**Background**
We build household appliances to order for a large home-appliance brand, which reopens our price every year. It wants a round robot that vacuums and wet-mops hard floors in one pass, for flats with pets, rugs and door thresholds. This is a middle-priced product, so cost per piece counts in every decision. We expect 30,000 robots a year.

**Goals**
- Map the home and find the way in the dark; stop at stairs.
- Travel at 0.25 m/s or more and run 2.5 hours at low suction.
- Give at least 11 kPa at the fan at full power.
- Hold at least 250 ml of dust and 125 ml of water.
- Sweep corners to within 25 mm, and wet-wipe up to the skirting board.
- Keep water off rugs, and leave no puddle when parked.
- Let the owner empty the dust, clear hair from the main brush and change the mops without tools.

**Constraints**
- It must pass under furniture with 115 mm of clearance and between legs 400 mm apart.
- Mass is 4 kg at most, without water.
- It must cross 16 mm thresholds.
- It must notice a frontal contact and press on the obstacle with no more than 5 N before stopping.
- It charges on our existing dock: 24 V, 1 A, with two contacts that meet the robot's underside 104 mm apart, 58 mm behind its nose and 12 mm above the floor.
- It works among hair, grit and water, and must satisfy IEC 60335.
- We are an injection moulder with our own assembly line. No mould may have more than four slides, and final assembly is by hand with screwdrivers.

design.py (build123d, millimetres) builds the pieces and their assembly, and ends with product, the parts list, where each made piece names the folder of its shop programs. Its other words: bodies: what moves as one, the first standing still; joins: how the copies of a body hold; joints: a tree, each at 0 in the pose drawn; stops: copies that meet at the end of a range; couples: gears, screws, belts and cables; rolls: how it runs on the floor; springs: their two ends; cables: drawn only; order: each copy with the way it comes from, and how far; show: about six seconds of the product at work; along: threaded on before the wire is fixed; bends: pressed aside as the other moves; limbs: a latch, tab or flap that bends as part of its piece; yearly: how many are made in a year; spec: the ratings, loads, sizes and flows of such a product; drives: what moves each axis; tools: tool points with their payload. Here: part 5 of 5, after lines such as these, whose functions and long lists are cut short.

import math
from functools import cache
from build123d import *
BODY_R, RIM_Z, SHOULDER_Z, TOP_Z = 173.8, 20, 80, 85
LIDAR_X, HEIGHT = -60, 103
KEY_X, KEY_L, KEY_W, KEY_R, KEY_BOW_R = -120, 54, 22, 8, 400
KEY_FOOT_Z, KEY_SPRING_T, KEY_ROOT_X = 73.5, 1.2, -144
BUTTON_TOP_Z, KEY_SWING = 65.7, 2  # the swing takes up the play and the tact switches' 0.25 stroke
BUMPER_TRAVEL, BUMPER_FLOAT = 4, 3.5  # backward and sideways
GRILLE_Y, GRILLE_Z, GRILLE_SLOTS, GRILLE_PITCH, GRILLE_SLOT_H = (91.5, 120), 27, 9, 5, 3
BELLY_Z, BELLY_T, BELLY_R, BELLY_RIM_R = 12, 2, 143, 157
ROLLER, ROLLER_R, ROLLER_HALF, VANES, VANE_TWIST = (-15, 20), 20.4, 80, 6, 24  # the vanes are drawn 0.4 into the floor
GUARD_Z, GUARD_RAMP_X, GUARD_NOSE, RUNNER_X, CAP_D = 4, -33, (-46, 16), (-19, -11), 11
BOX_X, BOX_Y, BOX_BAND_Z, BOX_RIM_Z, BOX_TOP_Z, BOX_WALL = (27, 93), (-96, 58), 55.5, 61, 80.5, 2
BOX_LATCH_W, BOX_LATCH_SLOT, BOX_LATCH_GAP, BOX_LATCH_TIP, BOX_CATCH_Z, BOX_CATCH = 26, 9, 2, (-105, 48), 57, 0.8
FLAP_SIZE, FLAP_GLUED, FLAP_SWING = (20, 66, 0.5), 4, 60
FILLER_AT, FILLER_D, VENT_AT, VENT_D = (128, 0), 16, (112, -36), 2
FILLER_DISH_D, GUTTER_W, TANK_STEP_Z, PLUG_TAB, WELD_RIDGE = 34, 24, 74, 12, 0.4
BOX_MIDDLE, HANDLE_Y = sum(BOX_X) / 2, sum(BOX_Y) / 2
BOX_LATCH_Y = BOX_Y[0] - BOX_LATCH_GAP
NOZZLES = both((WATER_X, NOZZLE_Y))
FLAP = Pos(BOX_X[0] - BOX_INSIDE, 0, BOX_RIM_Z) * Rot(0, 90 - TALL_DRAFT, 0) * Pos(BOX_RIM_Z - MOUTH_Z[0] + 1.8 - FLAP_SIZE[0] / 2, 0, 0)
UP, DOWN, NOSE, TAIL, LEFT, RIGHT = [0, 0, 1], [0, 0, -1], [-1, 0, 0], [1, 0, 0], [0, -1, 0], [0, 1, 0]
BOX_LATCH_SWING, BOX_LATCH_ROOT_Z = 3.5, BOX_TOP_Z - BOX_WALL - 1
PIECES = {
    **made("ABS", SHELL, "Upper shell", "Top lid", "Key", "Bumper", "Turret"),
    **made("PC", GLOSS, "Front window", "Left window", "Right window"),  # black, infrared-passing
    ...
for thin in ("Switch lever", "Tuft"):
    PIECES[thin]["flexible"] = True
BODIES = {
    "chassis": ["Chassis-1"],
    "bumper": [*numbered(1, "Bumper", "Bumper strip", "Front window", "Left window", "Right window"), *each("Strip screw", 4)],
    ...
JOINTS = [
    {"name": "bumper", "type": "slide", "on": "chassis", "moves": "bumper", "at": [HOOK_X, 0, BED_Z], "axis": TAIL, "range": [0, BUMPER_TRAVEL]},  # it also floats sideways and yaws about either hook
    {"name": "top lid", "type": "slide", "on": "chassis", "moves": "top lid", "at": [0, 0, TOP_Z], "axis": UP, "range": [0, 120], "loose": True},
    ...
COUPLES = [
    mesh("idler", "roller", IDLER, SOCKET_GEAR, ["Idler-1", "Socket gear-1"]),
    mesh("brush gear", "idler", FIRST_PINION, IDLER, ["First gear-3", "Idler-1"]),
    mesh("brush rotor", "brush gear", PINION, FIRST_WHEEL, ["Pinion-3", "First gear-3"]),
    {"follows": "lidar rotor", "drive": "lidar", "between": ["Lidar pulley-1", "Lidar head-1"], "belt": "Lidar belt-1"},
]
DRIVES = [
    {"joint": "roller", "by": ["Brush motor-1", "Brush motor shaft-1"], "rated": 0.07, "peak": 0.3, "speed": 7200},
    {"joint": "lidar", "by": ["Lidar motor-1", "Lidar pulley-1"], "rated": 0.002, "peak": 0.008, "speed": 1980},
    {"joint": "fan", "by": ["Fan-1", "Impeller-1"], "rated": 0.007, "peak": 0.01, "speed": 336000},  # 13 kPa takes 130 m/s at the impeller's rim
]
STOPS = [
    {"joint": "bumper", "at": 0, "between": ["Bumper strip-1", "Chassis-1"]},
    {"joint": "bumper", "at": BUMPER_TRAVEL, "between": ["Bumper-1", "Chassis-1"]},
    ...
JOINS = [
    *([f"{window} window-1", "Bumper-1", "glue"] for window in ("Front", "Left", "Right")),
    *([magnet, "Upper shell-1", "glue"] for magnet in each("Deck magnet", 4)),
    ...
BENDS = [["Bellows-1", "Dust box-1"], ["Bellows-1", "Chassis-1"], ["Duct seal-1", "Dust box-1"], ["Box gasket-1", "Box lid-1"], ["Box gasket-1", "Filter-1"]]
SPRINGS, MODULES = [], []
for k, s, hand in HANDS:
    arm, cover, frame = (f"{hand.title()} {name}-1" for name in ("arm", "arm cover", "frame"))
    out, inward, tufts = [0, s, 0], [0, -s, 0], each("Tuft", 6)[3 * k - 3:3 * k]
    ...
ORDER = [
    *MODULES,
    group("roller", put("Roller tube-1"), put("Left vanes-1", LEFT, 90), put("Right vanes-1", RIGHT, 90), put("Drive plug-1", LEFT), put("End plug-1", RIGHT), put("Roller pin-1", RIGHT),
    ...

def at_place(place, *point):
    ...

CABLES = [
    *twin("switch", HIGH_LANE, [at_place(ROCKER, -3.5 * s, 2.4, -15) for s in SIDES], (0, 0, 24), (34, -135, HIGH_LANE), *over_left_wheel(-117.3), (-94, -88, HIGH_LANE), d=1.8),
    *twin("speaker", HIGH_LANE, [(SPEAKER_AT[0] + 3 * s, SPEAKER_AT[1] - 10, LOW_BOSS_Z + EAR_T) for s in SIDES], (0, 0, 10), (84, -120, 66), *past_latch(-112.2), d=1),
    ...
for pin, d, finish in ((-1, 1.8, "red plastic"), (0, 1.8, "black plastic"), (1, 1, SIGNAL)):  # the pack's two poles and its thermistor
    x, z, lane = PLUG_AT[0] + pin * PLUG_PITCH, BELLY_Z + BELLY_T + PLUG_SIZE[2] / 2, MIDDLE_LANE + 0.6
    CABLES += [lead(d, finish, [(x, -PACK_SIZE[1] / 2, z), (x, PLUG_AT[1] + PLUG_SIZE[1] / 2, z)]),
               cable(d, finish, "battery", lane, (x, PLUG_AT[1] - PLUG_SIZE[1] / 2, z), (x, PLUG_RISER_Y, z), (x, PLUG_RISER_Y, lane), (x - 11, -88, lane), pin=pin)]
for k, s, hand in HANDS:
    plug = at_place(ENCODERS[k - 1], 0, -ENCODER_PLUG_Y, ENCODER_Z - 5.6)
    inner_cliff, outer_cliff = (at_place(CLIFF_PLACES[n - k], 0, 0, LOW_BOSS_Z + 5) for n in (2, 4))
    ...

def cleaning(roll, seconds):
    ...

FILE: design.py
product = {
    "name": "Robot vacuum and mop",
    "yearly": 30000,
    "pieces": PIECES,
    "bodies": BODIES,
    "joins": JOINS,
    "joints": JOINTS,
    "stops": STOPS,
    "couples": COUPLES,
    "drives": DRIVES,
    "springs": SPRINGS,
    "bends": BENDS,
    "cables": CABLES,
    "limbs": [{"name": "key", "of": "Key-1", "box": [[KEY_ROOT_X + 1, -KEY_L, BUTTON_TOP_Z - 1], [KEY_X + KEY_W, KEY_L, TOP_Z + 1]], "at": [KEY_ROOT_X + 1, 0, KEY_FOOT_Z - KEY_SPRING_T / 2],
               "axis": RIGHT, "range": [0, KEY_SWING]},  # one end alone rocks down for one button
              {"name": "flap", "of": "Box flap-1", "box": [[FLAP_GLUED - FLAP_SIZE[0] / 2, -FLAP_SIZE[1], -1], [FLAP_SIZE[0], FLAP_SIZE[1], 2]],
               "at": [round(v, 2) for v in at_place(FLAP, FLAP_GLUED - FLAP_SIZE[0] / 2, 0, FLAP_SIZE[2])], "axis": LEFT, "range": [0, FLAP_SWING]},
              {"name": "box latch", "of": "Box lid-1", "box": [[BOX_X[0], BOX_LATCH_TIP[0] - 1, BOX_LATCH_TIP[1] - 1], [BOX_X[1], BOX_LATCH_Y + 0.5, BOX_LATCH_ROOT_Z]],
               "at": [BOX_MIDDLE, BOX_LATCH_Y - BOX_WALL / 2, BOX_LATCH_ROOT_Z], "axis": NOSE, "range": [0, BOX_LATCH_SWING]}],
    "rolls": {"along": NOSE, "wheels": [["left wheel", "Tyre-1"], ["right wheel", "Tyre-2"], ["caster roller", "Caster roller-1"]]},
    "tools": [{"on": "Dust box-1", "at": [BOX_MIDDLE, HANDLE_Y, BOX_BAND_Z], "payload_kg": 0.2}],
    "order": ORDER,
    "show": [
        {"move": {"lidar": 180}, "seconds": 0.5},
        {"move": cleaning(300, 3), "seconds": 3, "steady": True},
        {"move": {**cleaning(304, 3.3), "bumper": BUMPER_TRAVEL}, "seconds": 0.3, "steady": True},
        {"move": {**cleaning(100, 5.3), "bumper": 0}, "seconds": 2, "steady": True},
    ],
    "spec": {"size": [None, None, HEIGHT], "grams": 3600,
             # With the fan and every drive at its rating it takes 92 W and runs 1 h
             "volts": 14.4, "watts": 30, "run_hours": 2.5,
             "flows": [{"of": "air", "in": [ROLLER[0] + 13, 0, GUARD_Z + 1], "out": [136, 105, GRILLE_Z + 4 * GRILLE_PITCH + GRILLE_SLOT_H / 2], "open": {"flap": FLAP_SWING}, "bore": 2},
                       *({"of": "water", "in": [*FILLER_AT, TANK_STEP_Z - 8], "out": [*nozzle, BELLY_Z + 2], "bore": 1.5} for nozzle in NOZZLES)]},
}
